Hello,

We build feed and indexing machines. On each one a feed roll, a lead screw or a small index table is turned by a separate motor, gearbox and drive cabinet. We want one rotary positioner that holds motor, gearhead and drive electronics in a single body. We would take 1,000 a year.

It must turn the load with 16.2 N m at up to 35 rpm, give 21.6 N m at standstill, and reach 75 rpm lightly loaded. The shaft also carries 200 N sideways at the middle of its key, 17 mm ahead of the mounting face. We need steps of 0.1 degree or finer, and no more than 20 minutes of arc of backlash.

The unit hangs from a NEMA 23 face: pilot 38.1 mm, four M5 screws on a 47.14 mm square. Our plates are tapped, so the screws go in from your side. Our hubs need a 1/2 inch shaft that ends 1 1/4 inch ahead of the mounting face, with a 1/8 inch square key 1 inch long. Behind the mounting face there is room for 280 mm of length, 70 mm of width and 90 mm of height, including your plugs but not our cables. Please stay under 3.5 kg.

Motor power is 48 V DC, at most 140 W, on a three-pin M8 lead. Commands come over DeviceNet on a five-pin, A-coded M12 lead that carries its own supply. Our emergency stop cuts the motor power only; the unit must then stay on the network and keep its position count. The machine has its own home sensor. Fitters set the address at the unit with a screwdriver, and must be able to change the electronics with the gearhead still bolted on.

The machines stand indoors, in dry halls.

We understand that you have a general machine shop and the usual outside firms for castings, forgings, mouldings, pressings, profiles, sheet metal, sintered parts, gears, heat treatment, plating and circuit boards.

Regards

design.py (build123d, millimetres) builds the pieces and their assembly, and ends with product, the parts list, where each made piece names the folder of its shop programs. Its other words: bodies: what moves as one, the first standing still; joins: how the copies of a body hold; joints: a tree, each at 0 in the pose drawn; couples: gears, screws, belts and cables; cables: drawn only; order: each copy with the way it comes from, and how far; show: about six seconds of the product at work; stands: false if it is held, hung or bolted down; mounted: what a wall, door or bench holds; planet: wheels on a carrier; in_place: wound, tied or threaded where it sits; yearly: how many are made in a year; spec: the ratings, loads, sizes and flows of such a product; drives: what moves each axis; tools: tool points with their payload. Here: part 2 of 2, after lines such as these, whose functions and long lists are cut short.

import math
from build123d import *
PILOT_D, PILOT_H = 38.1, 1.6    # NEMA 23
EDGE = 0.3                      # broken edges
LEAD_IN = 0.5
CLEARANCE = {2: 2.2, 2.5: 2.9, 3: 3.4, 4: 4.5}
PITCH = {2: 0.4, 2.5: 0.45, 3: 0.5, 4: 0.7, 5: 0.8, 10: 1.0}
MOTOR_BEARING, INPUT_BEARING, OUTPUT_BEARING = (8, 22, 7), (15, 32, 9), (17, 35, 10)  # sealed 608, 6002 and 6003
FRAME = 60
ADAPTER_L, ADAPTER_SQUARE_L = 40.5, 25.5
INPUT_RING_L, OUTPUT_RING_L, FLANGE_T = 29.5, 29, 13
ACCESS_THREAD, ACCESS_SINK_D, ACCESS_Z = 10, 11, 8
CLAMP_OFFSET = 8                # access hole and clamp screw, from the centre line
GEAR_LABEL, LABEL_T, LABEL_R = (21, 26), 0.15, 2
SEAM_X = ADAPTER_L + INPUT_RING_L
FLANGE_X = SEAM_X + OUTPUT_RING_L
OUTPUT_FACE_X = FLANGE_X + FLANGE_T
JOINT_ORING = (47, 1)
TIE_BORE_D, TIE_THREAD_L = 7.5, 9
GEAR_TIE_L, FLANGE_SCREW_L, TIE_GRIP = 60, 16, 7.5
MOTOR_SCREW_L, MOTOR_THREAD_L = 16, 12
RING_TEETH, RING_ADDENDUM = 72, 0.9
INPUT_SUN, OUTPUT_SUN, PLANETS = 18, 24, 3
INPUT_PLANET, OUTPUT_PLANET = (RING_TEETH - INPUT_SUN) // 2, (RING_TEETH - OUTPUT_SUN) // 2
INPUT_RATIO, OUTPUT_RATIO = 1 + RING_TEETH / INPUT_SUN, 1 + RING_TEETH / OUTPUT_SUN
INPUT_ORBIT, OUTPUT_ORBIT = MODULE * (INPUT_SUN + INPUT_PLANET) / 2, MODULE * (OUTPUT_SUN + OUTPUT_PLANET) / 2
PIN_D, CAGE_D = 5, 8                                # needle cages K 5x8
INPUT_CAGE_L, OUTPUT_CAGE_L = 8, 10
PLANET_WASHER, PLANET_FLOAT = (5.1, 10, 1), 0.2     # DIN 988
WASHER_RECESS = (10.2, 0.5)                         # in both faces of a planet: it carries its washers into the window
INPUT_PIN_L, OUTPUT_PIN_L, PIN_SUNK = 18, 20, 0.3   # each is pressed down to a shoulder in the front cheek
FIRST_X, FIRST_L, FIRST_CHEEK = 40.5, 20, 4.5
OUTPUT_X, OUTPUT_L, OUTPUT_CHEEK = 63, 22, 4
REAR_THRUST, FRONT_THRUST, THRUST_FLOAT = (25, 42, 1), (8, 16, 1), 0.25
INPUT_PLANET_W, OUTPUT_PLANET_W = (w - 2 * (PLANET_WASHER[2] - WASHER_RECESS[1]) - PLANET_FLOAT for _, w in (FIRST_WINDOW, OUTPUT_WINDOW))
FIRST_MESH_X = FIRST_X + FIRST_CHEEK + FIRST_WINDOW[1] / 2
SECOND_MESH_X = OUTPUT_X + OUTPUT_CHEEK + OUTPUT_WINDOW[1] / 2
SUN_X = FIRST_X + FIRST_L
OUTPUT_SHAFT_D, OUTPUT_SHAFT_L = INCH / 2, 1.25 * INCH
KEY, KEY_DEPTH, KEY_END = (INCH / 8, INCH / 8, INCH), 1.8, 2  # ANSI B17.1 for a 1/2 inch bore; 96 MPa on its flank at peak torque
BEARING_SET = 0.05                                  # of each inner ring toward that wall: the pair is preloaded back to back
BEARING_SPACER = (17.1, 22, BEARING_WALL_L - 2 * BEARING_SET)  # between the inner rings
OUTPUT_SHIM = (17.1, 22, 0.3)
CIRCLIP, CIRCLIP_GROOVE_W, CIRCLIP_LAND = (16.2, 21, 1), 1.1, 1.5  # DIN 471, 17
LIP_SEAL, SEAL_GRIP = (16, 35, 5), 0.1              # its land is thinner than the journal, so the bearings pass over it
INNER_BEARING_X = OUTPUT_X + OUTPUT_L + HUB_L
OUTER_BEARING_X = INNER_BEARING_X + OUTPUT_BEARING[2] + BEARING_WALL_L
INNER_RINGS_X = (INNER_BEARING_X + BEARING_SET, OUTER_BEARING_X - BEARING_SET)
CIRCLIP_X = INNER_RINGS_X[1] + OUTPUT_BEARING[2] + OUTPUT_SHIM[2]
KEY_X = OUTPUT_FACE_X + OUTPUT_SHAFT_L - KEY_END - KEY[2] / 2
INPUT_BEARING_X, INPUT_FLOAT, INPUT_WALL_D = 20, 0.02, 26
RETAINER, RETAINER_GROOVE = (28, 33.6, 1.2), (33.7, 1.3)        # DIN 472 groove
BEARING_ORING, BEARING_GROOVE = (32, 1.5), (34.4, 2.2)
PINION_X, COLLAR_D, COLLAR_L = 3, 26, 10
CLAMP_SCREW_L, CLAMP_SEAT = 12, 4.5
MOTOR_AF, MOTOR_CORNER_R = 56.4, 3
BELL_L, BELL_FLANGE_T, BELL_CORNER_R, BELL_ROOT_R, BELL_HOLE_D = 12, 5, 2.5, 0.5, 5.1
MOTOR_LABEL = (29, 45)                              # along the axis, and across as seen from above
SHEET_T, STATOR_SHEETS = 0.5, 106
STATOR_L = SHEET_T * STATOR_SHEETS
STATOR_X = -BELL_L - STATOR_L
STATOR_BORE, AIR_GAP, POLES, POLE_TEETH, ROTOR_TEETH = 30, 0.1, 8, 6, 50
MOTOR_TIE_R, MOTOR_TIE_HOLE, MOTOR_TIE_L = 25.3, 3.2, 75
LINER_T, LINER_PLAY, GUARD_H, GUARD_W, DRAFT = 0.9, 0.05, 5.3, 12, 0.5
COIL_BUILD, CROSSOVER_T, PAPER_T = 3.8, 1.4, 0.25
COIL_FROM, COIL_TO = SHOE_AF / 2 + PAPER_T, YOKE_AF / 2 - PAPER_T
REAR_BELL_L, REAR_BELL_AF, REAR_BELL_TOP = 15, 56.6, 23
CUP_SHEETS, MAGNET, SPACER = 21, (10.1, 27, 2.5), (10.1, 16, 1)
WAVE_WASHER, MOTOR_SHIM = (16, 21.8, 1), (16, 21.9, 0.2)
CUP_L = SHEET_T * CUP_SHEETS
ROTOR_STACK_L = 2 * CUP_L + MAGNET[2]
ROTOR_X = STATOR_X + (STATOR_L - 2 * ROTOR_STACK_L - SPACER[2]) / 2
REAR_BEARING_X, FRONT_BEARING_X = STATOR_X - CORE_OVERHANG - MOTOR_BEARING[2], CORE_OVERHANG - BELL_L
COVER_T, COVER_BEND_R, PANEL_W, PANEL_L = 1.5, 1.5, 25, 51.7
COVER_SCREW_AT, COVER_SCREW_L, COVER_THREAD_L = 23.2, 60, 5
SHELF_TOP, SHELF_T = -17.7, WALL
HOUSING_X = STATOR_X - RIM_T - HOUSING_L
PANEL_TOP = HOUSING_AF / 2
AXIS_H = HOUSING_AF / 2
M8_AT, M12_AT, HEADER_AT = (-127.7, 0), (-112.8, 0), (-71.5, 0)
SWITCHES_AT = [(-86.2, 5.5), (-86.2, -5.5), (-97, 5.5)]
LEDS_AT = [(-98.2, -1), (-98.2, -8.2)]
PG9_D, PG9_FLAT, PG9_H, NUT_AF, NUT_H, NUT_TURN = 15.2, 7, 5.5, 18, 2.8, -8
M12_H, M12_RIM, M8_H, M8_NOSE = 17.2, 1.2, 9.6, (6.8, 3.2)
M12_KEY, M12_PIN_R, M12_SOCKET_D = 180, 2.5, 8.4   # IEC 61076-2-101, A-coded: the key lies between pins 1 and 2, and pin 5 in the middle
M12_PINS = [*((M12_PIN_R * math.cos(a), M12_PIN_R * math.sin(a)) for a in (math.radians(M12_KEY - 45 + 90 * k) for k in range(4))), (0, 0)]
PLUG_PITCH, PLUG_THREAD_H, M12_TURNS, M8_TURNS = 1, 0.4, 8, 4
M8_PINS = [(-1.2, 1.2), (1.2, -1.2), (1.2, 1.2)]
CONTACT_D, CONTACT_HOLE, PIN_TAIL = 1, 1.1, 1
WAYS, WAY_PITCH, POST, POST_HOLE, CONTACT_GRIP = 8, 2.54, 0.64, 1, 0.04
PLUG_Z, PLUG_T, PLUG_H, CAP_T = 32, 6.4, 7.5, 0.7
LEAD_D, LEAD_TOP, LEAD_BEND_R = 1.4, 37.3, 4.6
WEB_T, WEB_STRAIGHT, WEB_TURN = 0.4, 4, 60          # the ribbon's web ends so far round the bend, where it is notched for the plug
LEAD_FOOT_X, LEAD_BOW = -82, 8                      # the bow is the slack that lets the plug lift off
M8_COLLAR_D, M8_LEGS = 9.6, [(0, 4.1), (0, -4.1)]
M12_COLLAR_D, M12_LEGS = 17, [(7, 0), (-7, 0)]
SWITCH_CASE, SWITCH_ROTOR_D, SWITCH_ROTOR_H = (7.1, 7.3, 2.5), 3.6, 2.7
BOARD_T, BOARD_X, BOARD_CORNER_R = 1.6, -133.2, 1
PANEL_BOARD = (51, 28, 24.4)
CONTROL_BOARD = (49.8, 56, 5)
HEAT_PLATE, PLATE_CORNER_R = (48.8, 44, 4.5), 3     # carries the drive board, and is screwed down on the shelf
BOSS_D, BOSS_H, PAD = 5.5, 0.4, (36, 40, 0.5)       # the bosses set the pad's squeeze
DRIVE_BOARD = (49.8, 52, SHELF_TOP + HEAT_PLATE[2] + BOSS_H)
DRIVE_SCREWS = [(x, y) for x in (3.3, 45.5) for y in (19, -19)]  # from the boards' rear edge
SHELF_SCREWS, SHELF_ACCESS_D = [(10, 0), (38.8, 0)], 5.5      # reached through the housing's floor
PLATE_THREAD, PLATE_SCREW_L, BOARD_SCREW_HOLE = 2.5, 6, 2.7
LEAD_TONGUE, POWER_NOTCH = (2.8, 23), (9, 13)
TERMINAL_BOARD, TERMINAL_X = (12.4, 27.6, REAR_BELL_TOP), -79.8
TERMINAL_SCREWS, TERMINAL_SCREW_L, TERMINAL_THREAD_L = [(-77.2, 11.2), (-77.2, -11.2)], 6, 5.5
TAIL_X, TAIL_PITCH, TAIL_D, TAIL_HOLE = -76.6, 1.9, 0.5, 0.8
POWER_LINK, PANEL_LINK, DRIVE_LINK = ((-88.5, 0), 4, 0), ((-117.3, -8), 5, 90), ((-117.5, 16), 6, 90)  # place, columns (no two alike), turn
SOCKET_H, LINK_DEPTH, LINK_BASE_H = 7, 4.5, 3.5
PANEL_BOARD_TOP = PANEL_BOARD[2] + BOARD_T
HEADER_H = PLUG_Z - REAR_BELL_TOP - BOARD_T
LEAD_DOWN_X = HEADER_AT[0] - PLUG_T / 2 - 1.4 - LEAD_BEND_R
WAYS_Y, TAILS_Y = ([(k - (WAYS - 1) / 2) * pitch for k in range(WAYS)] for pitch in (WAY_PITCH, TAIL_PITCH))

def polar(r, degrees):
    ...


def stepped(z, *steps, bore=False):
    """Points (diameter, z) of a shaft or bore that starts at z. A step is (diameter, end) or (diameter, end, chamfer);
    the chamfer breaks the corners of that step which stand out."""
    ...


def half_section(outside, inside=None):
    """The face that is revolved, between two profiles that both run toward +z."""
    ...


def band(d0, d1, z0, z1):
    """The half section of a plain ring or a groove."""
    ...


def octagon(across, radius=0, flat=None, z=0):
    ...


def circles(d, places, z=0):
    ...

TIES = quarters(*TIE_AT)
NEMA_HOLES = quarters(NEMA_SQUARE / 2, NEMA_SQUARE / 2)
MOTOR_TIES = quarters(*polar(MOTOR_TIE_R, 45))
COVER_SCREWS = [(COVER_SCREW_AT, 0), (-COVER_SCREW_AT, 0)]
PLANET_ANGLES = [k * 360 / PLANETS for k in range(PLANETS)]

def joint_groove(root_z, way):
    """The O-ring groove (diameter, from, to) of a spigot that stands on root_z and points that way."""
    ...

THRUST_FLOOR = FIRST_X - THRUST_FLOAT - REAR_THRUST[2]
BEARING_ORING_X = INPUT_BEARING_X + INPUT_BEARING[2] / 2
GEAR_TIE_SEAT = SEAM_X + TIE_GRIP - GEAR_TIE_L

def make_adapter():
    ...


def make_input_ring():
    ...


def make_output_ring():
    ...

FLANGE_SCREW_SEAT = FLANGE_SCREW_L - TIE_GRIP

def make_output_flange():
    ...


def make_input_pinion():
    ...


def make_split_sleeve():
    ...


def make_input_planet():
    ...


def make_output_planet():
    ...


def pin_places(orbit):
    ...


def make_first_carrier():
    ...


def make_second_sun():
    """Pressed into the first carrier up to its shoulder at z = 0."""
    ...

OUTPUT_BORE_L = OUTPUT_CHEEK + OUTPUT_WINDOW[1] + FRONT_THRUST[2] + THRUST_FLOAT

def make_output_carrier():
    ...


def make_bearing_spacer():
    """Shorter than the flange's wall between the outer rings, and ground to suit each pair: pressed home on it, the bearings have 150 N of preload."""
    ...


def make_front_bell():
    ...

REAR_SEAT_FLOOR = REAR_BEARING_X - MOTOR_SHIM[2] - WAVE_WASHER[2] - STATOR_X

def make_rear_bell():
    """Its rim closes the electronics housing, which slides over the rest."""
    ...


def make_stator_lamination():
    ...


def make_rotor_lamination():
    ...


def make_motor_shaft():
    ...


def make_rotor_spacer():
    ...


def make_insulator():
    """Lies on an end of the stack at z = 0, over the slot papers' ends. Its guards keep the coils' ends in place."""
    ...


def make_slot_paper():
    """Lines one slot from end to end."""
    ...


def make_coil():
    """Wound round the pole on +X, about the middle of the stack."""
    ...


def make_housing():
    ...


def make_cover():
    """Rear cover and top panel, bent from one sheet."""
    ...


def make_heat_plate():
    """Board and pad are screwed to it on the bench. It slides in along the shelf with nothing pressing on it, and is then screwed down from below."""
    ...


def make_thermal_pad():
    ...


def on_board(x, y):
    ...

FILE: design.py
def board_outline(board):
    with BuildSketch() as outline:
        RectangleRounded(board[0], board[1], BOARD_CORNER_R, align=(Align.MIN, Align.CENTER))
        if board is DRIVE_BOARD:
            with Locations((board[0], 0)):
                RectangleRounded(2 * LEAD_TONGUE[0], LEAD_TONGUE[1], BOARD_CORNER_R)
            fillet(outline.vertices().filter_by(lambda v: abs(v.X - board[0]) + abs(abs(v.Y) - LEAD_TONGUE[1] / 2) < 1e-4), BOARD_CORNER_R)
        if board is CONTROL_BOARD:
            with Locations((board[0], 0)):
                RectangleRounded(2 * POWER_NOTCH[0], POWER_NOTCH[1], BOARD_CORNER_R, mode=Mode.SUBTRACT)
    return outline.sketch


def make_panel_board():
    with BuildPart() as board:
        extrude(board_outline(PANEL_BOARD), BOARD_T)
        for at, pins, d in ((M8_AT, M8_PINS + M8_LEGS, CONTACT_HOLE), (M12_AT, M12_PINS + M12_LEGS, CONTACT_HOLE),
                            *((led, [(WAY_PITCH / 2, 0), (-WAY_PITCH / 2, 0)], 0.9) for led in LEDS_AT)):
            with Locations(on_board(*at)), Locations(*pins):
                Hole(d / 2)
    return board.part


def make_control_board():
    with BuildPart() as board:
        extrude(board_outline(CONTROL_BOARD), BOARD_T)
    return board.part


def make_drive_board():
    with BuildPart() as board:
        extrude(board_outline(DRIVE_BOARD), BOARD_T)
        with Locations(*(on_board(LEAD_FOOT_X, y) for y in WAYS_Y)):
            Hole(POST_HOLE / 2)
        with Locations(*DRIVE_SCREWS):
            Hole(BOARD_SCREW_HOLE / 2)
    return board.part


def make_terminal_board():
    """Stays on the motor: it carries the header. The winding's tails come up through it, and are soldered from above and cropped."""
    with BuildPart() as board:
        extrude(board_outline(TERMINAL_BOARD), BOARD_T)
        for d, places in ((POST_HOLE, [(HEADER_AT[0], y) for y in WAYS_Y]), (TAIL_HOLE, [(TAIL_X, y) for y in TAILS_Y]), (CLEARANCE[2], TERMINAL_SCREWS)):
            with Locations(*((x - TERMINAL_X, y) for x, y in places)):
                Hole(d / 2)
    return board.part


# ======================================================================== Bought pieces
# Ribs of lock washers, circlip lugs and needles are left plain, the plugs' coupling threads are rings, and O-rings are drawn unsqueezed

UP = (Align.CENTER, Align.CENTER, Align.MIN)
DOWN = (Align.CENTER, Align.CENTER, Align.MAX)
UNDER_PANEL = PANEL_TOP - COVER_T - PANEL_BOARD_TOP
OVER_PANEL = PANEL_TOP - PANEL_BOARD_TOP
LOCK_WASHER = {3: (3.1, 5.6, 0.5), 5: (5.1, 8.8, 1)}


def cap_screw(d, length):
    """ISO 4762."""
    head, key = {2: (3.8, 1.5), 2.5: (4.5, 2), 3: (5.5, 2.5), 4: (7, 3), 5: (8.5, 4)}[d]
    with BuildPart() as screw:
        revolve(half_section([(0.76 * d, -length), (d, 0.12 * d - length), (d, 0), (head, 0), (head, 0.9 * d), (head - 0.2 * d, d)]), Axis.Z)
        with BuildSketch(Plane.XY.offset(d)):
            RegularPolygon(key / 2, 6, major_radius=False)
        extrude(amount=-0.55 * d, mode=Mode.SUBTRACT)
    return screw.part


def washer(bore, outside, thickness, gap=0):
    with BuildPart() as ring:
        revolve(band(bore, outside, 0, thickness), Axis.Z)
        if gap:
            Box(gap, outside, thickness, align=(Align.CENTER, Align.MIN, Align.MIN), mode=Mode.SUBTRACT)
    return ring.part


def bearing_ring(size, outer, shift=0):
    """The row of balls is drawn as a rib on the inner ring, which runs in the outer ring's track and may shift so far in it"""
    bore, outside, width = size
    split, track = bore + 0.32 * (outside - bore), (0.3 * width, 0.7 * width)
    with BuildPart() as ring:
        if outer:
            revolve(half_section(stepped(0, (outside, width)), stepped(0, (split + 0.4, width, 0))), Axis.Z)
            revolve(band(split, split + 2.04, track[0] - 0.02 - shift, track[1] + 0.02 + shift), Axis.Z, mode=Mode.SUBTRACT)
        else:
            revolve(half_section(stepped(0, (split, track[0], 0), (split + 2, track[1], 0), (split, width, 0)), stepped(0, (bore, width), bore=True)), Axis.Z)
    return ring.part


def o_ring(bore, cord):
    with BuildPart() as ring:
        Torus((bore + cord) / 2, cord / 2)
    return ring.part


def dowel(length):
    with BuildPart() as pin:
        revolve(half_section(stepped(0, (PIN_D, length, LEAD_IN))), Axis.Z)
    return pin.part


def make_lip_seal():
    bore, outside, width = LIP_SEAL
    with BuildPart() as seal:
        revolve(half_section(stepped(0, (outside + SEAL_GRIP, width)), [(outside - 3, 0), (outside - 3, width - 1.5), (bore + 4, width - 1.5),
                                                                      (bore + 4, 1.7), (bore + 1, 1.7), (bore, 2.5), (bore + 2, width)]), Axis.Z)
    return seal.part


def make_key():
    with BuildPart() as key:
        with BuildSketch():
            SlotOverall(KEY[2], KEY[0])
        extrude(amount=KEY[1])
    return key.part


def make_crossover_wires():
    """The laced ring of wire ends that joins the coils to each other and to the leads."""
    with BuildPart() as ring:
        revolve(band(2 * COIL_FROM + 0.5, 2 * COIL_TO - 1, 0, CROSSOVER_T), Axis.Z)
    return ring.part


def make_motor_label():
    with BuildPart() as label:
        extrude(octagon(MOTOR_AF + 2 * LABEL_T, MOTOR_CORNER_R + LABEL_T), MOTOR_LABEL[0])
        extrude(octagon(MOTOR_AF, MOTOR_CORNER_R), MOTOR_LABEL[0], mode=Mode.SUBTRACT)
        with BuildSketch(Plane.ZX):
            RectangleRounded(*MOTOR_LABEL, LABEL_R, align=(Align.MIN, Align.CENTER))
        extrude(amount=MOTOR_AF, mode=Mode.INTERSECT)
    return label.part


def make_gear_label():
    with BuildPart() as label:
        with BuildSketch():
            RectangleRounded(*GEAR_LABEL, LABEL_R / 2)
        extrude(amount=LABEL_T)
    return label.part


def coupling_thread(d, top, turns):
    """The half sections of its grooves, from top downward."""
    with BuildSketch(Plane.XZ) as grooves:
        with Locations(*((d / 2, top - (k + 0.5) * PLUG_PITCH) for k in range(turns))):
            Polygon((-PLUG_THREAD_H, 0), (0, -PLUG_PITCH / 3), (0, PLUG_PITCH / 3), align=None)
    return grooves.sketch


def make_m12_shell():
    """M12 x 1 plug with a PG9 panel thread; its collar stands between board and panel, on two legs."""
    top = OVER_PANEL + M12_H - M12_RIM
    with BuildPart() as shell:
        revolve(half_section(stepped(0, (M12_COLLAR_D, UNDER_PANEL), (PG9_D, OVER_PANEL + PG9_H, 0.8), (12, top)), stepped(0, (11, 1, 0), (10, top, 0))), Axis.Z)
        revolve(coupling_thread(12, top - PLUG_PITCH, M12_TURNS), Axis.Z, mode=Mode.SUBTRACT)
        extrude(circles(CONTACT_D, M12_LEGS), -BOARD_T - PIN_TAIL)
        with Locations((-PG9_FLAT, 0, OVER_PANEL + NUT_H)):
            Box(PG9_D, PG9_D, PG9_H, align=(Align.MAX, Align.CENTER, Align.MIN), mode=Mode.SUBTRACT)
    return shell.part


def make_m12_insert():
    top = OVER_PANEL + M12_H
    with BuildPart() as insert:
        revolve(half_section(stepped(0, (11, 1, 0), (10, top - M12_RIM, 0), (11, top))), Axis.Z)
        with Locations((0, 0, top)):
            Hole(M12_SOCKET_D / 2, 9)
        with Locations((*polar(M12_SOCKET_D / 2, M12_KEY), top - 1)):  # A-coding key
            Cylinder(0.7, 8, align=DOWN)
        extrude(circles(CONTACT_D, M12_PINS), top, mode=Mode.SUBTRACT)
    return insert.part


def contact(height):
    with BuildPart() as pin:
        Cylinder(CONTACT_D / 2, BOARD_T + PIN_TAIL, align=DOWN)
        Cylinder(CONTACT_D / 2, height, align=UP)
        fillet(pin.edges().sort_by(Axis.Z)[-1], 0.4)
    return pin.part


def make_m12_nut():
    with BuildPart() as nut:
        with BuildSketch():
            RegularPolygon(NUT_AF / 2, 6, major_radius=False)
            Circle(PG9_D / 2, mode=Mode.SUBTRACT)
        extrude(amount=NUT_H)
        revolve(half_section(stepped(0, (NUT_AF + 2.6, NUT_H, 0.8))), Axis.Z, mode=Mode.INTERSECT)
    return nut.part


def make_m8_shell():
    """M8 x 1 plug for boards. Its two legs take the coupling nut's torque, and its collar, under the panel, the cable's pull."""
    top = OVER_PANEL + M8_H
    with BuildPart() as shell:
        revolve(half_section(stepped(0, (M8_COLLAR_D, UNDER_PANEL - 0.1, 0), (8, top - M8_NOSE[1], 0.4), (M8_NOSE[0], top, 0.2)),
                             stepped(0, (6.6, 1, 0), (5.6, top, 0))), Axis.Z)
        revolve(coupling_thread(8, top - M8_NOSE[1] - PLUG_PITCH, M8_TURNS), Axis.Z, mode=Mode.SUBTRACT)
        extrude(circles(CONTACT_D, M8_LEGS), -BOARD_T - PIN_TAIL)
    return shell.part


def make_m8_insert():
    with BuildPart() as insert:
        revolve(half_section(stepped(0, (6.6, 1, 0), (5.6, OVER_PANEL + M8_H - 6, 0))), Axis.Z)
        with Locations(*M8_PINS):
            Hole(CONTACT_D / 2)
    return insert.part


def make_switch_case():
    with BuildPart() as case:
        Box(*SWITCH_CASE, align=UP)
        with Locations((0, 0, SWITCH_CASE[2])):
            Hole(SWITCH_ROTOR_D / 2, SWITCH_CASE[2] - 1)
    return case.part


def make_switch_rotor():
    with BuildPart() as rotor:
        with Locations((0, 0, 1)):
            Cylinder(SWITCH_ROTOR_D / 2, SWITCH_ROTOR_H - 1, align=UP)
        with Locations((0, 0, SWITCH_ROTOR_H)):
            Box(0.6, SWITCH_ROTOR_D - 0.8, 0.8, align=DOWN, mode=Mode.SUBTRACT)
    return rotor.part


def make_led():
    with BuildPart() as led:
        Cylinder(1.9, 1, align=UP)
        Cylinder(1.5, 5.15, align=UP)
        fillet(led.edges().sort_by(Axis.Z)[-1], 1.4)
        with GridLocations(WAY_PITCH, 0, 2, 1):
            Cylinder(0.25, 4, align=DOWN)
    return led.part


def make_motor_header():
    with BuildPart() as header:
        Box(PLUG_T - 0.6, WAYS * WAY_PITCH, HEADER_H, align=UP)
        with GridLocations(0, WAY_PITCH, 1, WAYS):
            Box(POST, POST, HEADER_H + LINK_DEPTH, align=UP)
            Box(POST, POST, BOARD_T + PIN_TAIL, align=DOWN)
    return header.part


def make_motor_plug():
    with BuildPart() as plug:
        Box(PLUG_T, WAYS * WAY_PITCH + 0.5, PLUG_H, align=UP)
        with GridLocations(0, WAY_PITCH, 1, WAYS):
            Box(POST - CONTACT_GRIP, POST, LINK_DEPTH + 0.5, align=UP, mode=Mode.SUBTRACT)
    return plug.part


def make_plug_cover():
    """Drawn on the plug's top: a short slotted skirt over the leads, and a long one with the latch."""
    width, short, long = WAYS * WAY_PITCH + 0.5, PLUG_Z + PLUG_H - LEAD_TOP - LEAD_D / 2, PLUG_H - 1
    with BuildPart() as cover:
        Box(PLUG_T + 2 * CAP_T, width, CAP_T, align=UP)
        with Locations((-PLUG_T / 2, 0, 0)):
            Box(CAP_T, width, short, align=(Align.MAX, Align.CENTER, Align.MAX))
        with Locations((PLUG_T / 2, 0, 0)):
            Box(2 * CAP_T, width, long, align=(Align.MIN, Align.CENTER, Align.MAX))
        with Locations((-PLUG_T / 2 - CAP_T, 0, CAP_T)), GridLocations(0, WAY_PITCH, 1, WAYS - 1):
            Box(2 * CAP_T, 0.5, 2 * CAP_T + 0.2, align=DOWN, mode=Mode.SUBTRACT)
        with Locations((PLUG_T / 2 - CAP_T, 0, CAP_T)), GridLocations(0, WAY_PITCH, 1, WAYS):
            Box(CAP_T, 1.4, CAP_T, align=DOWN, mode=Mode.SUBTRACT)
    return cover.part


def make_ribbon_web():
    """Joins the eight leads; drawn about the middle of their bend. Inside the housing it is slit, so that they can bow."""
    with BuildPart() as web:
        with BuildSketch(Plane.XZ):
            Circle(LEAD_BEND_R + WEB_T / 2)
            Circle(LEAD_BEND_R - WEB_T / 2, mode=Mode.SUBTRACT)
            Polygon((0, 0), polar(2 * LEAD_BEND_R, 180 - WEB_TURN), polar(2 * LEAD_BEND_R, 180), align=None, mode=Mode.INTERSECT)
            with Locations((-LEAD_BEND_R, 0)):
                Rectangle(WEB_T, WEB_STRAIGHT, align=(Align.CENTER, Align.MAX))
        extrude(amount=WAYS_Y[-1], both=True)
    return web.part


def link_header(columns, upper, lower):
    """A two-row stacking header that hangs under the upper board and reaches into the socket on the lower one."""
    with BuildPart() as header:
        Box(2 * WAY_PITCH, columns * WAY_PITCH, LINK_BASE_H, align=DOWN)
        with GridLocations(WAY_PITCH, WAY_PITCH, 2, columns):
            Box(POST, POST, upper[2] - lower[2] - BOARD_T - SOCKET_H + LINK_DEPTH, align=DOWN)
    return header.part


def link_socket(columns):
    with BuildPart() as socket:
        Box(2 * WAY_PITCH, columns * WAY_PITCH, SOCKET_H, align=UP)
        with Locations((0, 0, SOCKET_H)), GridLocations(WAY_PITCH, WAY_PITCH, 2, columns):
            Box(POST, POST, LINK_DEPTH + 1, align=DOWN, mode=Mode.SUBTRACT)
    return socket.part


# ======================================================================== Assembly

def axial(x, at=(0, 0), turn=0, back=False):
    """A piece drawn about Z, at station x, off the axis by at. back: it faces the rear."""
    return Plane((x, 0, AXIS_H), (0, 1, 0), (1, 0, 0)).location * Pos(*at) * Rot(0, 0, turn) * Rot(0, 180 * back, 0)


def upright(at, height, turn=0):
    """A piece drawn with Z upward, at (x, y) and a height over the axis."""
    return Location((*at, AXIS_H + height), (0, 0, turn))


def orbiting(x, orbit):
    return [axial(x, polar(orbit, a), a) for a in PLANET_ANGLES]


def planet_washer_places(x, orbit, width):
    floor = width / 2 - WASHER_RECESS[1] + PLANET_FLOAT / 4
    sides = (x - floor - PLANET_WASHER[2], x + floor)
    return [place for pair in zip(*(orbiting(side, orbit) for side in sides)) for place in pair]


def joint_oring_x(root_x, way):
    return sum(joint_groove(root_x, way)[1:]) / 2


STACKS_X = [ROTOR_X, ROTOR_X + ROTOR_STACK_L + SPACER[2]]
# The stacks are mirror images, so that like poles face each other across the spacer.
ROTOR_SHEET_PLACES = [axial(x + cup * (CUP_L + MAGNET[2]) + (k + (cup != stack)) * SHEET_T, back=cup != stack)
                      for stack, x in enumerate(STACKS_X) for cup in (0, 1) for k in range(CUP_SHEETS)]
COVER_FACE_X = HOUSING_X - COVER_T

if __name__ == "__main__":
    stator_sheet, rotor_sheet, insulator, coil = make_stator_lamination(), make_rotor_lamination(), make_insulator(), make_coil()
    paper, plate_screw = make_slot_paper(), cap_screw(PLATE_THREAD, PLATE_SCREW_L)
    input_planet, output_planet, planet_washer = make_input_planet(), make_output_planet(), washer(*PLANET_WASHER)
    motor_inner, motor_outer = bearing_ring(MOTOR_BEARING, False), bearing_ring(MOTOR_BEARING, True)
    output_inner, output_outer = bearing_ring(OUTPUT_BEARING, False), bearing_ring(OUTPUT_BEARING, True, BEARING_SET)
    assembly = Compound(children=[
        axial(FLANGE_X) * make_output_flange(),  # Output flange-1
        axial(SEAM_X) * make_output_ring(),  # Output ring-1
        axial(ADAPTER_L) * make_input_ring(),  # Input ring-1
        axial(0) * make_adapter(),  # Adapter-1
        *[axial(joint_oring_x(*spigot)) * o_ring(*JOINT_ORING) for spigot in ((FLANGE_X, -1), (SEAM_X, -1), (ADAPTER_L, 1))],  # Joint O-ring
        *[axial(FLANGE_X + FLANGE_SCREW_SEAT, at) * cap_screw(4, FLANGE_SCREW_L) for at in TIES],  # Flange screw
        *[axial(GEAR_TIE_SEAT, at, back=True) * cap_screw(4, GEAR_TIE_L) for at in TIES],  # Gearhead screw
        upright((FLANGE_X - EDGE - GEAR_LABEL[0] / 2, 0), FRAME / 2) * make_gear_label(),  # Gearhead label-1

        axial(OUTPUT_X) * make_output_carrier(),  # Output carrier-1
        *[axial(x) * output_inner for x in INNER_RINGS_X],  # Output bearing inner ring
        *[axial(x) * output_outer for x in (INNER_BEARING_X, OUTER_BEARING_X)],  # Output bearing outer ring
        axial(INNER_RINGS_X[1] - BEARING_SPACER[2]) * make_bearing_spacer(),  # Bearing spacer-1
        axial(CIRCLIP_X - OUTPUT_SHIM[2]) * washer(*OUTPUT_SHIM),  # Output shim-1
        axial(CIRCLIP_X) * washer(*CIRCLIP, gap=3),  # Circlip-1
        axial(OUTPUT_FACE_X + PILOT_H - LIP_SEAL[2]) * make_lip_seal(),  # Lip seal-1
        upright((KEY_X, 0), OUTPUT_SHAFT_D / 2 - KEY_DEPTH) * make_key(),  # Key-1
        *[place * output_planet for place in orbiting(SECOND_MESH_X, OUTPUT_ORBIT)],  # Output planet
        *[place * washer(PIN_D, CAGE_D, OUTPUT_CAGE_L) for place in orbiting(SECOND_MESH_X - OUTPUT_CAGE_L / 2, OUTPUT_ORBIT)],  # Output needle cage
        *[place * dowel(OUTPUT_PIN_L) for place in orbiting(OUTPUT_X + PIN_SUNK, OUTPUT_ORBIT)],  # Output planet pin
        *[place * planet_washer for place in planet_washer_places(SECOND_MESH_X, OUTPUT_ORBIT, OUTPUT_PLANET_W)],  # Planet washer

        axial(FIRST_X) * make_first_carrier(),  # First carrier-1
        axial(SUN_X) * make_second_sun(),  # Second sun-1
        *[place * input_planet for place in orbiting(FIRST_MESH_X, INPUT_ORBIT)],  # Input planet
        *[place * washer(PIN_D, CAGE_D, INPUT_CAGE_L) for place in orbiting(FIRST_MESH_X - INPUT_CAGE_L / 2, INPUT_ORBIT)],  # Input needle cage
        *[place * dowel(INPUT_PIN_L) for place in orbiting(FIRST_X + PIN_SUNK, INPUT_ORBIT)],  # Input planet pin
        *[place * planet_washer for place in planet_washer_places(FIRST_MESH_X, INPUT_ORBIT, INPUT_PLANET_W)],  # Planet washer
        axial(OUTPUT_X + OUTPUT_BORE_L - FRONT_THRUST[2]) * washer(*FRONT_THRUST),  # Front thrust washer-1
        axial(THRUST_FLOOR) * washer(*REAR_THRUST),  # Rear thrust washer-1

        axial(PINION_X) * make_input_pinion(),  # Input pinion-1
        axial(PINION_X) * make_split_sleeve(),  # Split sleeve-1
        upright((ACCESS_Z, -CLAMP_OFFSET), CLAMP_SEAT) * cap_screw(4, CLAMP_SCREW_L),  # Clamp screw-1
        axial(INPUT_BEARING_X) * bearing_ring(INPUT_BEARING, False),  # Input bearing inner ring-1
        axial(INPUT_BEARING_X) * bearing_ring(INPUT_BEARING, True),  # Input bearing outer ring-1
        axial(BEARING_ORING_X) * o_ring(*BEARING_ORING),  # Bearing O-ring-1
        axial(INPUT_BEARING_X - RETAINER[2]) * washer(*RETAINER, gap=8),  # Retaining ring-1

        axial(0) * make_front_bell(),  # Front bell-1
        axial(STATOR_X) * make_rear_bell(),  # Rear bell-1
        *[axial(STATOR_X + k * SHEET_T) * stator_sheet for k in range(STATOR_SHEETS)],  # Stator lamination
        *[axial(x, back=back) * insulator for x, back in ((STATOR_X, True), (-BELL_L, False))],  # Insulator
        *[axial(STATOR_X, turn=k * 360 / POLES) * paper for k in range(POLES)],  # Slot paper
        *[axial(STATOR_X + STATOR_L / 2, turn=k * 360 / POLES) * coil for k in range(POLES)],  # Coil
        axial(STATOR_X - GUARD_H, back=True) * make_crossover_wires(),  # Crossover wires-1
        *[axial(STATOR_X - REAR_BELL_L, at, back=True) * cap_screw(3, MOTOR_TIE_L) for at in MOTOR_TIES],  # Tie screw
        *[axial(-BELL_FLANGE_T, at, back=True) * washer(*LOCK_WASHER[5]) for at in NEMA_HOLES],  # Motor lock washer

        *[axial(-BELL_FLANGE_T - LOCK_WASHER[5][2], at, back=True) * cap_screw(5, MOTOR_SCREW_L) for at in NEMA_HOLES],  # Motor screw
        upright((TERMINAL_X, 0), REAR_BELL_TOP) * make_terminal_board(),  # Terminal board-1
        upright(HEADER_AT, REAR_BELL_TOP + BOARD_T) * make_motor_header(),  # Motor header-1
        *[upright(at, REAR_BELL_TOP + BOARD_T) * cap_screw(2, TERMINAL_SCREW_L) for at in TERMINAL_SCREWS],  # Terminal screw
        axial(STATOR_X + SHEET_T) * make_motor_label(),  # Motor label-1
        axial(0) * make_motor_shaft(),  # Motor shaft-1
        *[place * rotor_sheet for place in ROTOR_SHEET_PLACES],  # Rotor lamination
        *[axial(x + CUP_L + stack * MAGNET[2], back=stack) * washer(*MAGNET) for stack, x in enumerate(STACKS_X)],  # Magnet
        axial(ROTOR_X + ROTOR_STACK_L) * make_rotor_spacer(),  # Rotor spacer-1
        *[axial(x) * motor_inner for x in (REAR_BEARING_X, FRONT_BEARING_X)],  # Motor bearing inner ring
        *[axial(x) * motor_outer for x in (REAR_BEARING_X, FRONT_BEARING_X)],  # Motor bearing outer ring
        axial(REAR_BEARING_X - MOTOR_SHIM[2]) * washer(*MOTOR_SHIM),  # Motor shim-1
        axial(STATOR_X + REAR_SEAT_FLOOR) * washer(*WAVE_WASHER),  # Wave washer-1

        axial(HOUSING_X) * make_housing(),  # Housing-1
        axial(HOUSING_X) * make_cover(),  # Cover-1
        *[axial(COVER_FACE_X, at, back=True) * washer(*LOCK_WASHER[3]) for at in COVER_SCREWS],  # Cover lock washer
        *[axial(COVER_FACE_X - LOCK_WASHER[3][2], at, back=True) * cap_screw(3, COVER_SCREW_L) for at in COVER_SCREWS],  # Cover screw
        upright((BOARD_X, 0), PANEL_BOARD[2]) * make_panel_board(),  # Panel board-1
        upright((BOARD_X, 0), CONTROL_BOARD[2]) * make_control_board(),  # Control board-1
        upright((BOARD_X, 0), DRIVE_BOARD[2]) * make_drive_board(),  # Drive board-1
        upright((BOARD_X, 0), SHELF_TOP) * make_heat_plate(),  # Heat plate-1
        upright((BOARD_X + HEAT_PLATE[0] / 2, 0), DRIVE_BOARD[2] - PAD[2]) * make_thermal_pad(),  # Thermal pad-1
        *[upright((BOARD_X + x, y), DRIVE_BOARD[2] + BOARD_T) * plate_screw for x, y in DRIVE_SCREWS],  # Board screw
        *[upright((BOARD_X + x, y), SHELF_TOP - SHELF_T) * Rot(180, 0, 0) * plate_screw for x, y in SHELF_SCREWS],  # Shelf screw
        upright(POWER_LINK[0], PANEL_BOARD[2], POWER_LINK[2]) * link_header(POWER_LINK[1], PANEL_BOARD, DRIVE_BOARD),  # Power header-1
        upright(PANEL_LINK[0], PANEL_BOARD[2], PANEL_LINK[2]) * link_header(PANEL_LINK[1], PANEL_BOARD, CONTROL_BOARD),  # Panel header-1
        upright(DRIVE_LINK[0], CONTROL_BOARD[2], DRIVE_LINK[2]) * link_header(DRIVE_LINK[1], CONTROL_BOARD, DRIVE_BOARD),  # Drive header-1
        upright(POWER_LINK[0], DRIVE_BOARD[2] + BOARD_T, POWER_LINK[2]) * link_socket(POWER_LINK[1]),  # Power socket-1
        upright(DRIVE_LINK[0], DRIVE_BOARD[2] + BOARD_T, DRIVE_LINK[2]) * link_socket(DRIVE_LINK[1]),  # Drive socket-1
        upright(PANEL_LINK[0], CONTROL_BOARD[2] + BOARD_T, PANEL_LINK[2]) * link_socket(PANEL_LINK[1]),  # Panel socket-1
        upright(M12_AT, PANEL_BOARD_TOP) * make_m12_shell(),  # M12 shell-1
        upright(M12_AT, PANEL_BOARD_TOP) * make_m12_insert(),  # M12 insert-1
        *[upright(M12_AT, PANEL_BOARD_TOP) * Pos(*at) * contact(OVER_PANEL + M12_H - 2) for at in M12_PINS],  # M12 contact
        upright(M12_AT, PANEL_TOP, NUT_TURN) * make_m12_nut(),  # M12 nut-1
        upright(M8_AT, PANEL_BOARD_TOP) * make_m8_shell(),  # M8 shell-1
        upright(M8_AT, PANEL_BOARD_TOP) * make_m8_insert(),  # M8 insert-1
        *[upright(M8_AT, PANEL_BOARD_TOP) * Pos(*at) * contact(OVER_PANEL + M8_H - 1) for at in M8_PINS],  # M8 contact
        *[upright(at, PANEL_BOARD_TOP) * make_switch_case() for at in SWITCHES_AT],  # Switch case
        *[upright(at, PANEL_BOARD_TOP) * make_switch_rotor() for at in SWITCHES_AT],  # Switch rotor
        *[upright(at, PANEL_BOARD_TOP) * make_led() for at in LEDS_AT],  # LED
        upright(HEADER_AT, PLUG_Z) * make_motor_plug(),  # Motor plug-1
        upright(HEADER_AT, PLUG_Z + PLUG_H) * make_plug_cover(),  # Plug cover-1
        upright((LEAD_DOWN_X + LEAD_BEND_R, 0), LEAD_TOP - LEAD_BEND_R) * make_ribbon_web(),  # Ribbon web-1
    ])


# ======================================================================== Product

def copies(name, count, first=1):
    return [f"{name}-{k}" for k in range(first, first + count)]


def thread(d, start, end, male=False, pitch=None):
    return {"male": male, "d": d, "pitch": pitch or PITCH[d], "from": list(start), "to": list(end)}


def tapped(d, places, z0, z1):
    return [thread(d, (*at, z0), (*at, z1)) for at in places]


def made(folder, material, finish, **more):
    return {"folder": folder, "material": material, "finish": finish, **more}


def bought(name, finish, material, **more):
    return {"bought": name, "finish": finish, "material": material, **more}


def hinge(name, on, at=(0, 0), **more):
    return {"name": name, "type": "hinge", "on": on, "moves": name, "at": [0, at[0], AXIS_H + at[1]], "axis": [1, 0, 0], **more}


FRONT, REAR, ABOVE, BELOW = [1, 0, 0], [-1, 0, 0], [0, 0, 1], [0, 0, -1]


def put(names, way, travel):
    return {"put": [names] if isinstance(names, str) else names, "from": way, "travel": travel}


def bearing(name, k=1):
    return [f"{name} bearing inner ring-{k}", f"{name} bearing outer ring-{k}"]


def planet_steps(stage, first_washer):
    """Each planet takes its cage and, on a dab of grease, a washer in each recess. It slides into its window as one, and is pinned."""
    steps = []
    for k, angle in enumerate(PLANET_ANGLES, 1):
        rear, front = copies("Planet washer", 2, first_washer + 2 * (k - 1))
        steps += [{"group": f"{stage} planet {k}", "steps": [{"put": [f"{stage} planet-{k}"]}, put(f"{stage} needle cage-{k}", FRONT, 15),
                                                           put(rear, REAR, 5), put(front, FRONT, 5)]},
                  put(f"@{stage} planet {k}", [0, *polar(1, angle)], 20), put(f"{stage} planet pin-{k}", REAR, 25)]
    return steps


def cable(d, finish, *way):
    return {"d": d, "finish": finish, "through": [["frame", [x, y, AXIS_H + height], heading] for x, y, height, heading in way]}


def motor_lead(y):
    """From the drive board up in a bow, out ahead of the panel, and over into the plug."""
    foot, r = DRIVE_BOARD[2] + BOARD_T, LEAD_BEND_R
    return cable(LEAD_D, "#b8262c plastic" if y == WAYS_Y[0] else "#8d9094 plastic", (LEAD_FOOT_X, y, foot, ABOVE),
                 (LEAD_FOOT_X, y + math.copysign(LEAD_BOW, y), (foot + PANEL_BOARD[2]) / 2, ABOVE), (LEAD_DOWN_X - LEAD_IN, y, PANEL_BOARD[2], ABOVE),
                 (LEAD_DOWN_X, y, LEAD_TOP - r, ABOVE), (LEAD_DOWN_X + r, y, LEAD_TOP, FRONT), (HEADER_AT[0] - PLUG_T / 2, y, LEAD_TOP, FRONT))


def winding_tail(y):
    """From the ring of wire ends back under the terminal board, and up through its hole."""
    ring_x, z, r = STATOR_X - GUARD_H - CROSSOVER_T, math.sqrt(((COIL_FROM + COIL_TO) / 2) ** 2 - y ** 2), 4 * TAIL_D
    return cable(TAIL_D, "copper", (ring_x, y, z, REAR), (TAIL_X + r, y, z, REAR), (TAIL_X, y, z + r, ABOVE), (TAIL_X, y, REAR_BELL_TOP + BOARD_T, ABOVE))


STATOR_PACK, ROTOR_PACK = copies("Stator lamination", STATOR_SHEETS), copies("Rotor lamination", 4 * CUP_SHEETS)
CUPS = [ROTOR_PACK[k * CUP_SHEETS:(k + 1) * CUP_SHEETS] for k in range(4)]
ROTOR_PILE = [*CUPS[0], "Magnet-1", *CUPS[1], "Rotor spacer-1", *CUPS[2], "Magnet-2", *CUPS[3]]
M12_PLUG, M8_PLUG = ["M12 shell-1", "M12 insert-1", *copies("M12 contact", 5)], ["M8 shell-1", "M8 insert-1", *copies("M8 contact", 3)]
DRIVE_SOCKETS = ["Power socket-1", "Drive socket-1"]
STAGES = (("Input", "first carrier", INPUT_ORBIT, INPUT_PLANET), ("Output", "output", OUTPUT_ORBIT, OUTPUT_PLANET))
BLUE, BLACK = "#3f5571 anodised aluminium", "#1c1c22 anodised aluminium"
M12_NAME, M8_NAME = "M12 panel connector, male, 5 pins, A-coded, PG9, 60 V 4 A", "M8 board connector, male, 3 pins, 60 V 4 A"
SWITCH_NAME = "BCD rotary switch SH-7010, 10 positions with detents"
PLUG_NAME = "insulation-displacement plug MTA-100, 8 ways, 22 AWG, 5 A, with cover"
MOTOR_TORQUE, RUNNING_TORQUE, MOTOR_RPM, EFFICIENCY = 1.2, 0.9, 1500, 0.9  # N m holding, and running up to 700 rpm on 48 V; it falls beyond
RATIO = INPUT_RATIO * OUTPUT_RATIO

product = {
    "name": "NEMA 23 stepper positioner with built-in drive and 20:1 planetary gearhead",
    "yearly": 1000,
    "pieces": {
        "Output flange": made("output_flange", "aluminium 6061-T6", BLUE),
        "Output ring": made("output_ring", "stainless steel 420", "stainless steel",
                            threads=tapped(4, TIES, 0, TIE_THREAD_L) + tapped(4, TIES, OUTPUT_RING_L, OUTPUT_RING_L - TIE_THREAD_L)),
        "Input ring": made("input_ring", "stainless steel 420", "stainless steel"),
        "Adapter": made("adapter", "aluminium 6061-T6", BLUE, threads=tapped(5, NEMA_HOLES, 0, MOTOR_THREAD_L)),
        "Output carrier": made("output_carrier", "alloy steel 42CrMo4", "steel"),
        "Bearing spacer": made("bearing_spacer", "steel C45", "steel"),
        "First carrier": made("first_carrier", "alloy steel 42CrMo4", "steel"),
        "Second sun": made("second_sun", "case-hardening steel 16MnCr5", "steel"),
        "Output planet": made("output_planet", "case-hardening steel 16MnCr5", "steel"),
        "Input planet": made("input_planet", "case-hardening steel 16MnCr5", "steel"),
        "Input pinion": made("input_pinion", "case-hardening steel 16MnCr5", "steel"),
        "Split sleeve": made("split_sleeve", "free-cutting steel 11SMnPb30", "steel"),
        "Front bell": made("front_bell", "aluminium 6061-T6", "aluminium"),
        "Rear bell": made("rear_bell", "aluminium 6061-T6", BLACK),
        "Stator lamination": made("stator_lamination", "electrical steel M400-50A", "#33373a paint"),
        "Rotor lamination": made("rotor_lamination", "electrical steel M400-50A", "steel"),
        "Insulator": made("insulator", "PA6-GF30", "#ece8dc plastic"),
        "Motor shaft": made("motor_shaft", "stainless steel 303", "stainless steel"),
        "Rotor spacer": made("rotor_spacer", "aluminium 6061-T6", "aluminium"),
        "Housing": made("housing", "aluminium 6063-T6", BLACK),
        "Cover": made("cover", "aluminium 5052-H32", BLACK),
        "Heat plate": made("heat_plate", "aluminium 6061-T6", "aluminium",
                           threads=tapped(PLATE_THREAD, DRIVE_SCREWS, HEAT_PLATE[2] + BOSS_H, 0) + tapped(PLATE_THREAD, SHELF_SCREWS, 0, HEAT_PLATE[2])),
        "Thermal pad": made("thermal_pad", "silicone", "#9fb4c8 rubber"),  # soft gap filler, Shore 00 30, 0.1 MPa
        "Panel board": made("panel_board", "FR4", "green plastic"),
        "Control board": made("control_board", "FR4", "green plastic"),
        "Drive board": made("drive_board", "FR4", "green plastic"),
        "Terminal board": made("terminal_board", "FR4", "black plastic"),
        # Steel screws are class 12.9. Those without a lock washer are set with medium threadlocker.
        "Terminal screw": {"bought": f"ISO4762 M2x{TERMINAL_SCREW_L}", "finish": "blackened steel"},
        **{name: {"bought": f"ISO4762 M{PLATE_THREAD}x{PLATE_SCREW_L}", "finish": "stainless steel"} for name in ("Board screw", "Shelf screw")},
        "Flange screw": {"bought": f"ISO4762 M4x{FLANGE_SCREW_L}", "finish": "blackened steel"},
        "Gearhead screw": {"bought": f"ISO4762 M4x{GEAR_TIE_L}", "finish": "blackened steel"},
        "Clamp screw": {"bought": f"ISO4762 M4x{CLAMP_SCREW_L}", "finish": "blackened steel"},
        "Tie screw": {"bought": f"ISO4762 M3x{MOTOR_TIE_L}"},
        "Motor screw": {"bought": f"ISO4762 M5x{MOTOR_SCREW_L}", "finish": "blackened steel"},
        "Cover screw": {"bought": f"ISO4762 M3x{COVER_SCREW_L}", "finish": "stainless steel"},
        "Motor lock washer": bought("ribbed lock washer M5", "blackened steel", "spring steel"),
        "Cover lock washer": bought("ribbed lock washer M3", "stainless steel", "stainless steel"),
        **{f"{name} bearing {ring} ring": {"bought": f"BEARING {size}"}
           for name, size in (("Output", 6003), ("Input", 6002), ("Motor", 608)) for ring in ("inner", "outer")},
        "Joint O-ring": {"bought": "ORING {}x{}".format(*JOINT_ORING), "material": "rubber FKM"},
        "Bearing O-ring": {"bought": "ORING {}x{}".format(*BEARING_ORING), "material": "rubber FKM"},
        "Lip seal": bought("radial shaft seal 16x35x5, FKM", "black rubber", "rubber FKM"),
        "Output shim": bought("shim washer 17x22x0.3", "steel", "steel"),
        "Circlip": bought("circlip DIN 471 17x1", "blackened steel", "spring steel", flexible=True),
        "Retaining ring": bought("internal circlip 32x1.2, without lugs", "blackened steel", "spring steel", flexible=True),
        "Key": bought("parallel key ANSI B17.1, 1/8 x 1/8 x 1 inch, round ends", "steel", "steel"),
        "Output needle cage": bought("needle roller cage bearing K 5x8x10", "steel", "bearing steel", grams=1.2),
        "Input needle cage": bought("needle roller cage bearing K 5x8x8", "steel", "bearing steel", grams=1),
        "Output planet pin": bought(f"hardened and ground dowel pin 5 h5 x {OUTPUT_PIN_L}", "steel", "bearing steel"),
        "Input planet pin": bought(f"hardened and ground dowel pin 5 h5 x {INPUT_PIN_L}", "steel", "bearing steel"),
        "Planet washer": bought("hardened shim washer DIN 988 5x10x1", "steel", "spring steel"),
        "Front thrust washer": bought("hardened thrust washer 8x16x1", "steel", "spring steel"),
        "Rear thrust washer": bought("hardened thrust washer AS 2542", "steel", "spring steel"),
        # Coils and crossovers are one bought wire, wound in place and varnished; they are drawn as solid blocks
        "Coil": bought("enamelled copper wire 0.5, class B: stator winding of 2 x 20 turns, 3.4 A rms in parallel", "copper", "copper", grams=9),
        "Crossover wires": bought("enamelled copper wire 0.5, sleeved and laced", "copper", "copper", grams=3),
        "Slot paper": bought("folded slot liner, aramid paper 0.25", "#e6dcc0 plastic", "paper", flexible=True),
        "Magnet": bought("rotor ring magnet 27x10x2.5, neodymium N42SH, magnetised axially in the closed motor", "nickel", "neodymium", grams=9),
        "Motor shim": bought("shim washer 16x22x0.2", "steel", "steel"),
        "Wave washer": bought("wave spring washer for a 608 bearing, free height 2", "blackened steel", "spring steel", flexible=True),  # drawn flat
        "Motor label": bought("self-adhesive polyester label", "#e4e6ea plastic", "PET", flexible=True),
        "Gearhead label": bought("self-adhesive foil label", "#dddcd6 plastic", "PET", flexible=True),
        "M12 shell": bought(M12_NAME, "nickel", "brass", threads=[thread(PG9_D, (0, 0, UNDER_PANEL), (0, 0, OVER_PANEL + PG9_H), True, 1.41)]),
        "M12 insert": bought(M12_NAME, "black plastic", "PA6"),
        "M12 contact": bought(M12_NAME, "gold", "brass"),
        "M12 nut": bought("lock nut PG9", "nickel", "brass", threads=[thread(PG9_D, (0, 0, 0), (0, 0, NUT_H), pitch=1.41)]),
        "M8 shell": bought(M8_NAME, "nickel", "brass"),
        "M8 insert": bought(M8_NAME, "#6b4a22 plastic", "PA6"),
        "M8 contact": bought(M8_NAME, "gold", "brass"),
        "Switch case": bought(SWITCH_NAME, "black plastic", "PA6"),
        "Switch rotor": bought(SWITCH_NAME, "#d8d2bc plastic", "PA6"),
        "LED": {"bought": "LED 3", "finish": "#85858f plastic"},
        "Motor header": bought("raised pin header for MTA-100 plugs, 8 ways, 5 A", "black plastic", "PA6"),
        "Motor plug": bought(PLUG_NAME, "#b5302c plastic", "PA6"),
        "Plug cover": bought(PLUG_NAME, "#efe9dc plastic", "PA6"),
        "Ribbon web": bought("web of a ribbon cable, 8 ways, 2.54, 22 AWG", "#d4d7da plastic", "PVC", flexible=True),
        "Power header": bought("stacking pin header 2x4, 2.54, 33 long, 3 A a pin", "gold", "brass", grams=1.4),
        "Panel header": bought("stacking pin header 2x5, 2.54, 15 long", "gold", "brass", grams=1),
        "Drive header": bought("stacking pin header 2x6, 2.54, 14 long", "gold", "brass", grams=1.2),
        "Power socket": bought("pin socket 2x4, 2.54, 3 A a pin", "black plastic", "PA6"),
        "Drive socket": bought("pin socket 2x6, 2.54", "black plastic", "PA6"),
        "Panel socket": bought("pin socket 2x5, 2.54", "black plastic", "PA6"),
    },
    # Needle cages and thrust washers turn freely between their neighbours; each is listed with one of them
    "bodies": {
        "frame": ["Output flange-1"],
        "output": ["Output carrier-1", *copies("Output bearing inner ring", 2), "Bearing spacer-1", "Output shim-1", "Circlip-1", "Key-1", "Front thrust washer-1",
                   *copies("Output planet pin", PLANETS), *copies("Planet washer", 2 * PLANETS)],
        "first carrier": ["First carrier-1", "Second sun-1", *copies("Input planet pin", PLANETS),
                          *copies("Planet washer", 2 * PLANETS, 2 * PLANETS + 1)],
        "rotor": ["Motor shaft-1", *ROTOR_PILE, *copies("Motor bearing inner ring", 2),
                  "Input pinion-1", "Split sleeve-1", "Clamp screw-1", "Input bearing inner ring-1"],
        **{f"{stage} planet {k}".lower(): [f"{stage} planet-{k}", f"{stage} needle cage-{k}"] for stage, *_ in STAGES for k in range(1, PLANETS + 1)},
    },
    "joins": [
        *([f"{stage} planet pin-{k}", carrier, "press"] for stage, carrier in (("Input", "First carrier-1"), ("Output", "Output carrier-1"))
          for k in range(1, PLANETS + 1)),
        *([ring, "Output carrier-1", "press"] for ring in copies("Output bearing inner ring", 2)),
        ["Lip seal-1", "Output flange-1", "press"],
        *([ring, "Motor shaft-1", "press"] for ring in copies("Motor bearing inner ring", 2)),
        ["Second sun-1", "First carrier-1", "press"],
        ["Key-1", "Output carrier-1", "press"],  # a class 2 keyseat, drawn size on size
        ["Input bearing inner ring-1", "Input pinion-1", "press"],
        ["Input pinion-1", "Split sleeve-1", "clamp"], ["Split sleeve-1", "Motor shaft-1", "clamp"],
        *([piece, "Motor shaft-1", "glue"] for piece in ROTOR_PILE),
        *([a, b, "glue"] for a, b in zip(STATOR_PACK, STATOR_PACK[1:])),  # bonded on a keyed mandrel, then painted and honed as one
        *([coil, "Insulator-1", "tie"] for coil in copies("Coil", POLES)),
        *([coil, "Crossover wires-1", "solder"] for coil in copies("Coil", POLES)),
        ["Motor label-1", STATOR_PACK[STATOR_SHEETS // 4], "glue"],  # it sticks to all the sheets under it
        ["Gearhead label-1", "Output ring-1", "glue"],
        ["Thermal pad-1", "Drive board-1", "glue"],  # by its tacky side
        *([part, "Panel board-1", "solder"] for part in ["M12 shell-1", "M8 shell-1", *M12_PLUG[2:], *M8_PLUG[2:], *copies("Switch case", 3), *copies("LED", 2),
                                                         "Power header-1", "Panel header-1"]),
        *([part, "Control board-1", "solder"] for part in ("Panel socket-1", "Drive header-1")),
        *([part, "Drive board-1", "solder"] for part in DRIVE_SOCKETS),
        ["Motor header-1", "Terminal board-1", "solder"],
        ["Motor plug-1", "Motor header-1", "press"],  # its spring contacts grip the posts, and it pulls off by hand
    ],
    "joints": [
        hinge("output", "frame"), hinge("rotor", "frame"),
        hinge("first carrier", "frame"),  # it has no bearing: it floats on the teeth between two thrust washers
        *(hinge(f"{stage} planet {k}".lower(), carrier, at) for stage, carrier, orbit, _ in STAGES for k, at in enumerate(pin_places(orbit), 1)),
    ],
    "couples": [
        {"follows": "first carrier", "drive": "output", "ratio": OUTPUT_RATIO, "between": ["Second sun-1", "Output planet-1"], "planet": True},
        {"follows": "rotor", "drive": "first carrier", "ratio": INPUT_RATIO, "between": ["Input pinion-1", "Input planet-1"], "planet": True},
        *({"follows": f"{stage} planet {k}".lower(), "drive": carrier, "ratio": -RING_TEETH / teeth,
           "between": [f"{stage} planet-{k}", f"{stage} ring-1"], "planet": True} for stage, carrier, _, teeth in STAGES for k in range(1, PLANETS + 1)),
    ],
    "drives": [{"joint": "output", "by": ["Coil-1", "Magnet-1"], "rated": round(RUNNING_TORQUE * RATIO * EFFICIENCY, 1),
                "peak": round(MOTOR_TORQUE * RATIO * EFFICIENCY, 1), "speed": 6 * MOTOR_RPM / RATIO, "brake": False}],
    # The payload hangs on the shaft as its radial load.
    "tools": [{"on": "Output carrier-1", "at": [KEY_X, 0, AXIS_H], "payload_kg": 20}],
    # Motor rail: 24 to 48 V, 3 A, from the M8 plug over the panel board and the power header to the drive board (5 A slow fuse).
    #   All that hangs on it bears 80 V or more; its suppressor clamps at 77 V. An emergency stop cuts this rail by a contactor outside the unit.
    #   The processor measures the rail. From 51 V it switches in the braking resistors (50 ohm: 50 W for a stop, 4 W for long); at 53 V,
    #   or when they are spent, it shorts the windings and reports the fault. A load that drives for long needs a shunt regulator at the supply.
    # Gate rail: 12 V, 0.15 A, from the drive board's step-down converter; from it 3.3 V, 1 mA, for the shunts' amplifiers.
    # Bus rail: 11 to 25 V, 0.1 A, from the M12 plug (1 drain, 2 V+, 3 V-, 4 CAN high, 5 CAN low) over the panel header to the control board:
    #   the transceiver's 5 V regulator, an isolated 5 V converter, and the optocoupler that senses the rail.
    # Logic rail: 3.3 V, 0.05 A, on the control board, from the gate rail or the isolated converter, whichever is live; so the unit stays on
    #   the bus and keeps its count through a stop. It is homed over the bus, on a sensor of the machine.
    # Motor: two MOSFET bridges, 3.4 A rms a phase (4.8 A peak), over eight leads of 22 AWG to the plug, then the header, the terminal board and the
    #   winding's eight tails. The drive board puts the two halves of each phase in parallel; a bead of silicone relieves the leads there.
    # Switches and LEDs: the panel board's port expander. There is no brake, encoder or fan.
    "cables": [*map(motor_lead, WAYS_Y), *map(winding_tail, TAILS_Y)],
    "order": [
        {"put": ["Output flange-1"]},
        # Each bearing is pressed by its inner ring, with the carrier's rear cheek on the anvil; the spacer stops the second one at its preload.
        # The spacer is matched to the pair as gauged in their flange, and the shim is picked to take up the circlip's play.
        {"group": "output carrier", "steps": [{"put": ["Output carrier-1"]}, put("Front thrust washer-1", REAR, 25), *planet_steps("Output", 1),
                                              put(bearing("Output", 1), FRONT, 60), put("Bearing spacer-1", FRONT, 50)]},
        put("@output carrier", REAR, 65), put(bearing("Output", 2), FRONT, 50),
        put("Output shim-1", FRONT, 40), put("Circlip-1", FRONT, 40), put("Lip seal-1", FRONT, 40), put("Key-1", ABOVE, 10),
        put("Joint O-ring-1", REAR, 40), put("Output ring-1", REAR, 45), put(copies("Flange screw", 4), FRONT, 30),
        {"group": "first carrier", "steps": [{"put": ["First carrier-1"]}, put("Second sun-1", FRONT, 10), *planet_steps("Input", 2 * PLANETS + 1)]},
        # Both stages are greased for life as they go in.
        put("@first carrier", REAR, 25), put("Joint O-ring-2", REAR, 35), put("Input ring-1", REAR, 35),
        {"group": "adapter", "steps": [
            {"put": ["Adapter-1"]}, put("Bearing O-ring-1", REAR, 30),
            {"group": "pinion", "steps": [{"put": ["Input pinion-1"]}, put(bearing("Input"), FRONT, 40)]},
            put("@pinion", REAR, 60), put("Retaining ring-1", REAR, 25), put("Rear thrust washer-1", FRONT, 20), put("Joint O-ring-3", FRONT, 20)]},
        put("@adapter", REAR, 20), put(copies("Gearhead screw", 4), REAR, 85), put("Split sleeve-1", REAR, 25),
        {"group": "motor", "steps": [
            {"put": ["Front bell-1"]},
            # The pile is bonded unmagnetised, clamped against the collar. Its teeth are then ground true to the journals.
            {"group": "rotor", "steps": [{"put": ["Motor shaft-1"]}, *(put(piece, FRONT, 90) for piece in ROTOR_PILE),
                                         put(bearing("Motor", 1), REAR, 15), put(bearing("Motor", 2), FRONT, 35)]},
            put("@rotor", REAR, 40),
            {"group": "stator", "steps": [{"put": STATOR_PACK[:1]}, *(put(sheet, FRONT, 5) for sheet in STATOR_PACK[1:]),
                                          put(copies("Slot paper", POLES), REAR, 55), put("Insulator-1", REAR, 10), put("Insulator-2", FRONT, 10),
                                          *({"put": [coil], "in_place": "wound"} for coil in copies("Coil", POLES)), put("Crossover wires-1", REAR, 10)]},
            put("@stator", REAR, 75),
            {"group": "rear bell", "steps": [{"put": ["Rear bell-1"]}, put("Wave washer-1", FRONT, 20), put("Motor shim-1", FRONT, 20)]},
            put("@rear bell", REAR, 20), put(copies("Tie screw", 4), REAR, 80),
            # The tails are left long, drawn up through the bell's window and the board's holes, and soldered once the board is screwed down.
            {"group": "terminal board", "steps": [{"put": ["Terminal board-1"]}, put("Motor header-1", ABOVE, 10)]},
            put("@terminal board", ABOVE, 15), put(copies("Terminal screw", 2), ABOVE, 20)]},
        put("@motor", REAR, 25),
        *({"put": [f"{piece}-{k}"], "path": [[-20, 0, 0], [0, *at]]} for k, at in enumerate(NEMA_HOLES, 1) for piece in ("Motor lock washer", "Motor screw")),
        put("Clamp screw-1", ABOVE, 45),
        put("Housing-1", REAR, 25),
        {"group": "electronics", "steps": [
            {"group": "panel board", "steps": [
                {"put": ["Panel board-1"]}, put("Power header-1", BELOW, 10), put("Panel header-1", BELOW, 10),
                *(put([f"Switch case-{k}", f"Switch rotor-{k}"], ABOVE, 10) for k in (1, 2, 3)),
                put(copies("LED", 2), ABOVE, 10), put(M8_PLUG, ABOVE, 20), put(M12_PLUG, ABOVE, 20)]},
            {"put": ["@panel board"]}, put("Cover-1", ABOVE, 80), put("M12 nut-1", ABOVE, 25),
            {"group": "control board", "steps": [{"put": ["Control board-1"]}, put("Panel socket-1", ABOVE, 10), put("Drive header-1", BELOW, 10)]},
            put("@control board", BELOW, 50),
            {"group": "drive board", "steps": [{"put": ["Drive board-1"]}, put(DRIVE_SOCKETS, ABOVE, 10), put("Thermal pad-1", BELOW, 10),
                                               put("Heat plate-1", BELOW, 10), put(copies("Board screw", 4), ABOVE, 15)]},
            put("@drive board", BELOW, 30)]},
        put("@electronics", REAR, 75), put(copies("Cover lock washer", 2), REAR, 10), put(copies("Cover screw", 2), REAR, 65),
        put(copies("Shelf screw", 2), BELOW, 20),
        put(["Motor plug-1", "Plug cover-1"], ABOVE, 15), put("Ribbon web-1", ABOVE, 15),
        put("Motor label-1", ABOVE, 25), put("Gearhead label-1", ABOVE, 10),
    ],
    "show": [{"move": {"output": 90}, "seconds": 1}, {"move": {"output": 180}, "seconds": 1}, {"move": {"output": 540}, "seconds": 2, "steady": True},
             {"move": {"output": 0}, "seconds": 2}],
    "stands": False,
    "mounted": ["Output flange-1"],
    "spec": {
        "grams": 2800,
        "volts": 48, "watts": 140,  # the rating of the inlet
        "loads": [{"joint": "output", "newton_metres": round(MOTOR_TORQUE * RATIO * EFFICIENCY, 1)},
                  {"on": "Output carrier-1", "newtons": 200, "way": BELOW, "at": [KEY_X, 0, AXIS_H]}],
        "mates": [["Output flange-1", "NEMA 23"]],
    },
}
